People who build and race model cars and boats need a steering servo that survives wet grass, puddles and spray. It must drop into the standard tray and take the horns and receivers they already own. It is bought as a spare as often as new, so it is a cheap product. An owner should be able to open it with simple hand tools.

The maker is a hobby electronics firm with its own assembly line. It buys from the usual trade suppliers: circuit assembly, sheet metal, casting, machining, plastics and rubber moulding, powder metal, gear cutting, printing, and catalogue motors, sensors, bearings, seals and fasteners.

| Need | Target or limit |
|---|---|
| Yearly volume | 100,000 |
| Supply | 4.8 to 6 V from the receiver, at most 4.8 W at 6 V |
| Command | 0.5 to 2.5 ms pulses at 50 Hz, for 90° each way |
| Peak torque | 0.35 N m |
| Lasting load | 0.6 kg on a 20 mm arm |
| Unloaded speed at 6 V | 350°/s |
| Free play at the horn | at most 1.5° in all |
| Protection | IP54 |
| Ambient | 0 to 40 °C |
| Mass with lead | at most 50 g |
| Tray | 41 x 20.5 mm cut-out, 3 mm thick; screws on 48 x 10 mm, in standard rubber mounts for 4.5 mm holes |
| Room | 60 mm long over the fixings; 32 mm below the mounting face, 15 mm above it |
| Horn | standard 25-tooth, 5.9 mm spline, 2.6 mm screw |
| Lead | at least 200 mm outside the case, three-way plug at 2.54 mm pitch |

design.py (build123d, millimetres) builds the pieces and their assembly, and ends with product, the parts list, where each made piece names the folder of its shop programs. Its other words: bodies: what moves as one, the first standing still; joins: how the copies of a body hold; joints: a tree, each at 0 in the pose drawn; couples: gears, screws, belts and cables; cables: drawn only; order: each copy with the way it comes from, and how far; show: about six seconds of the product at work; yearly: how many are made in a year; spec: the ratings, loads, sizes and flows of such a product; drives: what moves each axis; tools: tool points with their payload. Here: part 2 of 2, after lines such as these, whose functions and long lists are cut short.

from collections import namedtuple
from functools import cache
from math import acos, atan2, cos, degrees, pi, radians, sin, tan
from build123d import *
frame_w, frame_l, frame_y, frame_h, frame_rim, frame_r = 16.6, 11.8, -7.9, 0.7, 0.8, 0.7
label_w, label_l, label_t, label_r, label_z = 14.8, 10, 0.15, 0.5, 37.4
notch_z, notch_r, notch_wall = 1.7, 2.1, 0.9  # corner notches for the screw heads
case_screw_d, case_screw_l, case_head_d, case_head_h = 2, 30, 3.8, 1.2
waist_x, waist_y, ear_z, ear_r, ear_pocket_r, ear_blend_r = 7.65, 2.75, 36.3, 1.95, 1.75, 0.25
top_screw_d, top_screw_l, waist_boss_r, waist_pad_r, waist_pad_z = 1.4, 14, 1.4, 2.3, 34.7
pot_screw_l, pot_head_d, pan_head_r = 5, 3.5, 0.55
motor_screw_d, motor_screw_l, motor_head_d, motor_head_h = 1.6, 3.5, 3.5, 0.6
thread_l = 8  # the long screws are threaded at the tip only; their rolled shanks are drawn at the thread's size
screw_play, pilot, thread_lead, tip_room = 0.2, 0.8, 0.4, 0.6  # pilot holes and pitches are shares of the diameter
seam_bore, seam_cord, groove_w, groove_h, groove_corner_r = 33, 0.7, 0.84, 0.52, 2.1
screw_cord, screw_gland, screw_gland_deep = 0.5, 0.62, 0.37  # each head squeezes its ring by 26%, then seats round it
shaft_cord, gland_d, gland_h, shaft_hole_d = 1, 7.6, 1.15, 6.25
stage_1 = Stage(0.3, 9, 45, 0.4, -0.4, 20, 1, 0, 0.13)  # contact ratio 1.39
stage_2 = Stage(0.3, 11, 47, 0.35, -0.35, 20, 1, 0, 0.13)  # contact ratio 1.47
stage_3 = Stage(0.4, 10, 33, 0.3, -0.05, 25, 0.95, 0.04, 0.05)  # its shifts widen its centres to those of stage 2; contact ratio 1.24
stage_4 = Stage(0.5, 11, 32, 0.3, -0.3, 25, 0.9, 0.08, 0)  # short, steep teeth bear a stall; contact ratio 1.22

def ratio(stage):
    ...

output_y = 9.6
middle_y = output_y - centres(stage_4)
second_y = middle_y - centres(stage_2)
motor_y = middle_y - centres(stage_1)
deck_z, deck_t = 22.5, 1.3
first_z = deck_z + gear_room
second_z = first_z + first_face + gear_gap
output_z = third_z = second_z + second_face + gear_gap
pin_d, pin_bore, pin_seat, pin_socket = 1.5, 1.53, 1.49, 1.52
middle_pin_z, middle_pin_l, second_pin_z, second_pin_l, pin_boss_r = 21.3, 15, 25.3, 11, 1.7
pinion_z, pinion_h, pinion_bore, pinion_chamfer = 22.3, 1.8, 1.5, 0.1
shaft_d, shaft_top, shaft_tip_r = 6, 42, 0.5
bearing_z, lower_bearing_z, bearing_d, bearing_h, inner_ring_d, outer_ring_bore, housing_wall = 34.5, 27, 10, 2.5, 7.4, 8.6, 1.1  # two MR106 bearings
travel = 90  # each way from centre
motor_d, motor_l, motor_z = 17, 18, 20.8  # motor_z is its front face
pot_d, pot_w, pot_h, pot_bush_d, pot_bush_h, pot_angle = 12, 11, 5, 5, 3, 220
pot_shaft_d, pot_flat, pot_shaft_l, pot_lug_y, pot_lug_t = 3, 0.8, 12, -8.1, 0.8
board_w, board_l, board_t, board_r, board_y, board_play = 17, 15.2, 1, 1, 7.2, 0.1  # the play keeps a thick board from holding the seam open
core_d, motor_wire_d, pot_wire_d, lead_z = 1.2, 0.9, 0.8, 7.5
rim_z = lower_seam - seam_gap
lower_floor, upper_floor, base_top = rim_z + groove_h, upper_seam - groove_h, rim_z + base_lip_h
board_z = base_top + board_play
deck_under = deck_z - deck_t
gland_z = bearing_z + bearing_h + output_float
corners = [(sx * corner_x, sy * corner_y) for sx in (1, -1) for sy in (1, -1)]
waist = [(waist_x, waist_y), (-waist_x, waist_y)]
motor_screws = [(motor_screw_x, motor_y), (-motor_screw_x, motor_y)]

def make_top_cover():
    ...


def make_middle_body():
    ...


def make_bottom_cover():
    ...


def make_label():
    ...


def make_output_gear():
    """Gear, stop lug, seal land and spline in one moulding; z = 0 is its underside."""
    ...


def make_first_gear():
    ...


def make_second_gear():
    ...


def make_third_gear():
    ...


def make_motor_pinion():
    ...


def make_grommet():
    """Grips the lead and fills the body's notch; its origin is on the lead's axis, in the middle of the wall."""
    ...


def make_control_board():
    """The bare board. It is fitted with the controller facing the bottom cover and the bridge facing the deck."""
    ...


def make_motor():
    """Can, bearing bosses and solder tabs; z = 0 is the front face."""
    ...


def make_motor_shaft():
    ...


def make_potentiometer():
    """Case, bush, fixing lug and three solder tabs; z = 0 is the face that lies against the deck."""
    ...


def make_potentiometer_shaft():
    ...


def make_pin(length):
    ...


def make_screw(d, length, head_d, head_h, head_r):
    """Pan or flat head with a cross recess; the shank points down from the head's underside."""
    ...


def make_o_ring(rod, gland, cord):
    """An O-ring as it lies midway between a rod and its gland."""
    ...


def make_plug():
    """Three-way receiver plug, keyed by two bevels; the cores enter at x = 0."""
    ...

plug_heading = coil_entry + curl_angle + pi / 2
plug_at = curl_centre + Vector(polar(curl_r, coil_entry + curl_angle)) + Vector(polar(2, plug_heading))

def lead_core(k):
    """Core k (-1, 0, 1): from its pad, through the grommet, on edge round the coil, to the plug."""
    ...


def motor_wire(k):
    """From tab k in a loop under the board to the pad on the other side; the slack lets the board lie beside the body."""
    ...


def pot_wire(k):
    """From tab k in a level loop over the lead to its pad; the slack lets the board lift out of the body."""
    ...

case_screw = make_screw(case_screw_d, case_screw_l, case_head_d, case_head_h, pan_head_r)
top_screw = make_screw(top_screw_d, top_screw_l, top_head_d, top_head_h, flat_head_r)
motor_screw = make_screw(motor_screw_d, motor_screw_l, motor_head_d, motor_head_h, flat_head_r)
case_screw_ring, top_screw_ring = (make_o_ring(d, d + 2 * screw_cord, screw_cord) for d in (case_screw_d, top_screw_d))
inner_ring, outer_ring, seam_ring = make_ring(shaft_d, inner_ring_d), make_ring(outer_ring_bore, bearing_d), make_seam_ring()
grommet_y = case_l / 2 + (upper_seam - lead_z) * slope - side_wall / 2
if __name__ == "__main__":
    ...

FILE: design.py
    assembly = Compound(children=[
        Location() * make_middle_body(),  # Middle body-1
        Location() * make_top_cover(),  # Top cover-1
        Location() * make_bottom_cover(),  # Bottom cover-1
        Location((0, frame_y, label_z)) * make_label(),  # Label-1
        Location((0, output_y, output_z)) * make_output_gear(),  # Output gear-1
        Location((0, middle_y, third_z)) * make_third_gear(),  # Third gear-1
        Location((0, second_y, second_z)) * make_second_gear(),  # Second gear-1
        Location((0, middle_y, first_z)) * make_first_gear(),  # First gear-1
        Location((0, motor_y, pinion_z), 90) * make_motor_pinion(),  # Motor pinion-1
        Location((0, middle_y, middle_pin_z)) * make_pin(middle_pin_l),  # Middle pin-1
        Location((0, second_y, second_pin_z)) * make_pin(second_pin_l),  # Second pin-1
        *[Location((0, output_y, z)) * inner_ring for z in (bearing_z, lower_bearing_z)],  # Bearing inner ring
        *[Location((0, output_y, z)) * outer_ring for z in (bearing_z, lower_bearing_z)],  # Bearing outer ring
        Location((0, motor_y, motor_z)) * make_motor(),  # Motor-1
        Location((0, motor_y, motor_z)) * make_motor_shaft(),  # Motor shaft-1
        Location((0, output_y, deck_under)) * make_potentiometer(),  # Potentiometer-1
        Location((0, output_y, deck_under)) * make_potentiometer_shaft(),  # Potentiometer shaft-1
        Location((0, board_y, board_z + board_t), (0, 180, 0)) * make_control_board(),  # Control board-1
        Location((0, grommet_y, lead_z)) * make_grommet(),  # Grommet-1
        Location(plug_at, degrees(plug_heading)) * make_plug(),  # Plug-1
        Location((0, output_y, gland_z + gland_h / 2)) * make_o_ring(shaft_d, gland_d, shaft_cord),  # Shaft seal-1
        *[Location((0, 0, z + groove_h / 2)) * seam_ring for z in (upper_floor, rim_z)],  # Seam seal
        *[Location((x, y, notch_z + screw_gland_deep / 2)) * case_screw_ring for x, y in corners],  # Case screw seal
        *[Location((x, y, ear_z - screw_gland_deep / 2)) * top_screw_ring for x, y in waist],  # Top screw seal
        *[Location((x, y, notch_z), (180, 0, 0)) * case_screw for x, y in corners],  # Case screw
        *[Location((x, y, ear_z), 10) * top_screw for x, y in waist],  # Top screw
        *[Location((x, y, deck_z)) * motor_screw for x, y in motor_screws],  # Motor screw
        Location((0, output_y + pot_lug_y, deck_under - pot_h), (180, 0, 0)) * make_screw(case_screw_d, pot_screw_l, pot_head_d, case_head_h, pan_head_r),  # Potentiometer screw-1
    ])

BLUE, WHITE, BEIGE = "#3f68c0 plastic", "#f0f0f2 plastic", "#c9b48f plastic"
MOTOR = "brushed DC motor 17 x 18, 6 V 1.33 A, 15000 rpm, 3.75 mNm, knurled shaft"
POT = f"servo potentiometer 5 kOhm linear, {pot_angle} deg, 3 mm flatted shaft, with three wires"
BEARING = "ball bearing MR106 6 x 10 x 2.5"
UP, DOWN = [0, 0, 1], [0, 0, -1]


def tapping_screw(d, length, head="pan"):
    return {"bought": f"cross-recess {head} head screw for plastics {d} x {length}", "finish": "blackened steel", "material": "bolt steel 23MnB4",
            "threads": [{"male": True, "d": d, "pitch": -thread_lead * d, "from": [0, 0, min(0, thread_l - length)], "to": [0, 0, -length]}]}


def hinge(name, y, z, **more):
    return {"name": name, "type": "hinge", "on": "case", "moves": name, "at": [0, y, z], "axis": UP, **more}


def put(copies, way, travel):
    return {"put": copies, "from": way, "travel": travel}


def each(name, count):
    return [f"{name}-{n + 1}" for n in range(count)]


def sealed_screws(name, count, way, length):
    """Each ring is slid up to its screw's head first, so that no thread turns in it."""
    return [*[{"group": screw, "steps": [{"put": [screw]}, put([ring], [-v for v in way], length + 2)]} for screw, ring in zip(each(name, count), each(f"{name} seal", count))],
            *[put([f"@{screw}"], way, length + 4) for screw in each(name, count)]]


product = {
    "name": "Waterproof standard RC servo",
    "yearly": 100000,
    "pieces": {
        "Middle body": {"folder": "middle_body", "material": "ABS", "finish": BLUE},
        "Top cover": {"folder": "top_cover", "material": "ABS", "finish": BLUE},
        "Bottom cover": {"folder": "bottom_cover", "material": "ABS", "finish": BLUE},
        "Label": {"folder": "label", "material": "PET", "finish": "#1688c6 plastic"},
        "Output gear": {"folder": "output_gear", "material": "PEEK", "finish": BEIGE},
        "Third gear": {"folder": "third_gear", "material": "PEEK", "finish": BEIGE},
        "Second gear": {"folder": "second_gear", "material": "PEEK", "finish": BEIGE},
        "First gear": {"folder": "first_gear", "material": "acetal (POM)", "finish": WHITE},
        "Motor pinion": {"folder": "motor_pinion", "material": "brass C360", "finish": "brass"},
        "Control board": {"folder": "control_board", "material": "FR4", "finish": "green plastic"},
        "Grommet": {"folder": "grommet", "material": "rubber NBR", "finish": "black rubber"},
        "Middle pin": {"bought": f"hardened and ground steel pin {pin_d} x {middle_pin_l}", "material": "bearing steel 100Cr6", "finish": "steel"},
        "Second pin": {"bought": f"hardened and ground steel pin {pin_d} x {second_pin_l}", "material": "bearing steel 100Cr6", "finish": "steel"},
        "Bearing inner ring": {"bought": BEARING, "material": "bearing steel 100Cr6", "finish": "steel", "grams": 0.25},
        "Bearing outer ring": {"bought": BEARING, "material": "bearing steel 100Cr6", "finish": "steel", "grams": 0.4},
        "Motor": {"bought": MOTOR, "finish": "zinc steel", "grams": 16.7,
                  "threads": [{"male": False, "d": motor_screw_d, "pitch": 0.35, "from": [x, 0, 0], "to": [x, 0, -2.5]} for x, _ in motor_screws]},
        "Motor shaft": {"bought": MOTOR, "finish": "steel", "grams": 0.3},
        "Potentiometer": {"bought": POT, "finish": "#4f9a48 plastic", "grams": 1.8},
        "Potentiometer shaft": {"bought": POT, "finish": "brass", "grams": 0.8},
        "Plug": {"bought": "three-way servo plug, 2.54 pitch, 6 V DC 3 A, crimped to the lead", "finish": "black plastic", "grams": 0.6},
        "Shaft seal": {"bought": "ORING 6x1", "material": "rubber NBR", "finish": "black rubber"},
        "Seam seal": {"bought": f"silicone O-ring, bore {seam_bore}, cord {seam_cord}, stretched round the inner wall of its groove", "material": "silicone", "finish": "white rubber"},
        "Case screw seal": {"bought": f"ORING {case_screw_d}x{screw_cord}", "material": "rubber NBR", "finish": "black rubber"},
        "Top screw seal": {"bought": f"ORING {top_screw_d}x{screw_cord}", "material": "rubber NBR", "finish": "black rubber"},
        "Case screw": tapping_screw(case_screw_d, case_screw_l),
        "Top screw": tapping_screw(top_screw_d, top_screw_l, "wafer"),
        "Potentiometer screw": tapping_screw(case_screw_d, pot_screw_l),
        # A dry nylon patch locks them; liquid thread locker would crack the ABS deck.
        "Motor screw": {"bought": f"cross-recess wafer head screw M{motor_screw_d} x {motor_screw_l} with nylon locking patch", "finish": "zinc steel", "material": "bolt steel 23MnB4",
                        "threads": [{"male": True, "d": motor_screw_d, "pitch": 0.35, "from": [0, 0, 0], "to": [0, 0, -motor_screw_l]}]},
    },
    "bodies": {
        "case": ["Middle body-1"],
        "output": ["Output gear-1", "Bearing inner ring-1", "Bearing outer ring-2", "Potentiometer shaft-1"],
        "third gear": ["Third gear-1"],
        "second gear": ["Second gear-1"],
        "first gear": ["First gear-1"],
        "rotor": ["Motor shaft-1", "Motor pinion-1"],
    },
    # The potentiometer's shaft is keyed by its flat and only pushed into the output gear.
    "joins": [
        ["Motor pinion-1", "Motor shaft-1", "press"],
        ["Bearing inner ring-1", "Output gear-1", "press"],
        ["Bearing outer ring-2", "Output gear-1", "press"],
        ["Middle pin-1", "Middle body-1", "press"],
        ["Second pin-1", "Middle body-1", "press"],
        ["Control board-1", "Middle body-1", "press"],
        ["Label-1", "Top cover-1", "glue"],
    ],
    "joints": [
        hinge("output", output_y, bearing_z, range=[-travel, travel]),  # the controller's range; the lug meets its stops 5 degrees further on
        hinge("third gear", middle_y, third_z),
        hinge("second gear", second_y, second_z),
        hinge("first gear", middle_y, first_z),
        hinge("rotor", motor_y, motor_z),
    ],
    "couples": [
        {"follows": "third gear", "drive": "output", "ratio": -ratio(stage_4), "between": ["Third gear-1", "Output gear-1"]},
        {"follows": "second gear", "drive": "third gear", "ratio": -ratio(stage_3), "between": ["Second gear-1", "Third gear-1"]},
        {"follows": "first gear", "drive": "second gear", "ratio": -ratio(stage_2), "between": ["First gear-1", "Second gear-1"]},
        {"follows": "rotor", "drive": "first gear", "ratio": -ratio(stage_1), "between": ["Motor pinion-1", "First gear-1"]},
    ],
    # The controller limits the motor to 0.84 A, or 2.35 mN m: x 205 x 0.73 efficiency (greased) = 0.35 N m, a third of it for good.
    # At 6 V, 15000 rpm / 205 = 439 degrees a second before gear drag; 0.63 mN m of drag at the motor would leave 365.
    # At stall one output tooth bears 33 MPa (57 with the root's notch) and one of stage 3 bears 30 (51); PEEK yields near 80 at 60 degrees C.
    "drives": [{"joint": "output", "by": ["Motor-1", "Motor shaft-1"], "rated": 0.12, "peak": 0.35, "speed": 350, "brake": False}],
    "tools": [{"on": "Output gear-1", "at": [0, output_y, shaft_top], "payload_kg": 0.6}],
    # Rail V+: 4.8 to 6 V from the receiver, 0.25 A running, 0.6 A stalled and at most 0.78 A at the start, by the red and black cores to J1; it feeds the bridge Q1 to Q4 (4 A).
    # Rail +3V3: 10 mA from the regulator U2; it feeds the controller U1 and the potentiometer's track.
    # Motor: driven and braked by the interlocked bridge, with dead time and a current limit from U1 and the shunt R8; two wires on J2.
    # U1 also holds the supply's current, which is the motor's times the bridge's duty, to 0.78 A with the board's own.
    # Potentiometer: three wires on RV1, its wiper to U1's converter. Command: 0.5 to 2.5 ms pulses at 50 Hz by the white core to U1.
    # U1 is programmed through TP1 at the board's test. It cuts a stall back to 1.2 W after 3 s
    # and holds the mean input to 1.5 W, which warms the case by 21 K.
    # There is no holding brake or stop button: the drive goes off when pulses or supply stop.
    "cables": [
        *[{"d": core_d, "finish": f"{colour} plastic", "through": lead_core(k)} for k, colour in ((-1, "black"), (0, "red"), (1, "white"))],
        *[{"d": motor_wire_d, "finish": f"{colour} plastic", "through": motor_wire(k)} for k, colour in ((-1, "orange"), (1, "brown"))],
        *[{"d": pot_wire_d, "finish": f"{colour} plastic", "through": pot_wire(k)} for k, colour in ((-1, "red"), (0, "yellow"), (1, "green"))],
    ],
    "order": [
        {"put": ["Middle body-1"]},
        {"group": "motor", "steps": [{"put": ["Motor-1", "Motor shaft-1"]}, put(["Motor pinion-1"], UP, 5)]},
        put(["@motor"], DOWN, 25),
        put(each("Motor screw", 2), UP, 12),
        put(["Potentiometer-1", "Potentiometer shaft-1"], DOWN, 32),
        put(["Potentiometer screw-1"], DOWN, 20),
        put(["Middle pin-1", "Second pin-1"], UP, 10),
        put(["Seam seal-1"], UP, 14),
        put(["First gear-1"], UP, 16),
        put(["Second gear-1"], UP, 14),
        {"group": "output", "steps": [{"put": ["Output gear-1"]}, put(["Bearing inner ring-2", "Bearing outer ring-2"], DOWN, 6),
                                      put(["Bearing inner ring-1", "Bearing outer ring-1"], UP, 10), put(["Third gear-1"], [0, -1, 0], 6)]},
        # The third wheel reaches under the upper bearing, so the two gears are meshed in a nest and lowered together.
        put(["@output"], UP, 16),  # teeth, pins and the shaft's seal are then greased; the grease is no piece
        put(["Shaft seal-1"], UP, 8),
        put(["Top cover-1"], UP, 18),  # it meets the bearing first, then the pins, the shaft's seal and the lips
        *sealed_screws("Top screw", 2, UP, top_screw_l),
        # The board lies beside the body while the lead, the potentiometer's wires and the motor's are soldered to it.
        put(["Control board-1"], DOWN, 8),
        put(["Grommet-1"], DOWN, 10),
        put(["Plug-1"], UP, 10),
        {"group": "base", "steps": [{"put": ["Bottom cover-1"]}, put(["Seam seal-2"], UP, 4)]},
        put(["@base"], DOWN, 10),
        *sealed_screws("Case screw", 4, DOWN, case_screw_l),
        put(["Label-1"], UP, 6),
    ],
    "show": [
        {"move": {"output": 45}, "seconds": 0.8},
        {"move": {"output": -45}, "seconds": 1.2},
        {"move": {"output": travel}, "seconds": 1.4},
        {"move": {"output": -travel}, "seconds": 1.8},
        {"move": {"output": 0}, "seconds": 1},
    ],
    "spec": {"grams": 44, "volts": 6, "watts": 4.8, "ip": 54, "loads": [{"joint": "output", "newton_metres": 0.35}]},
}
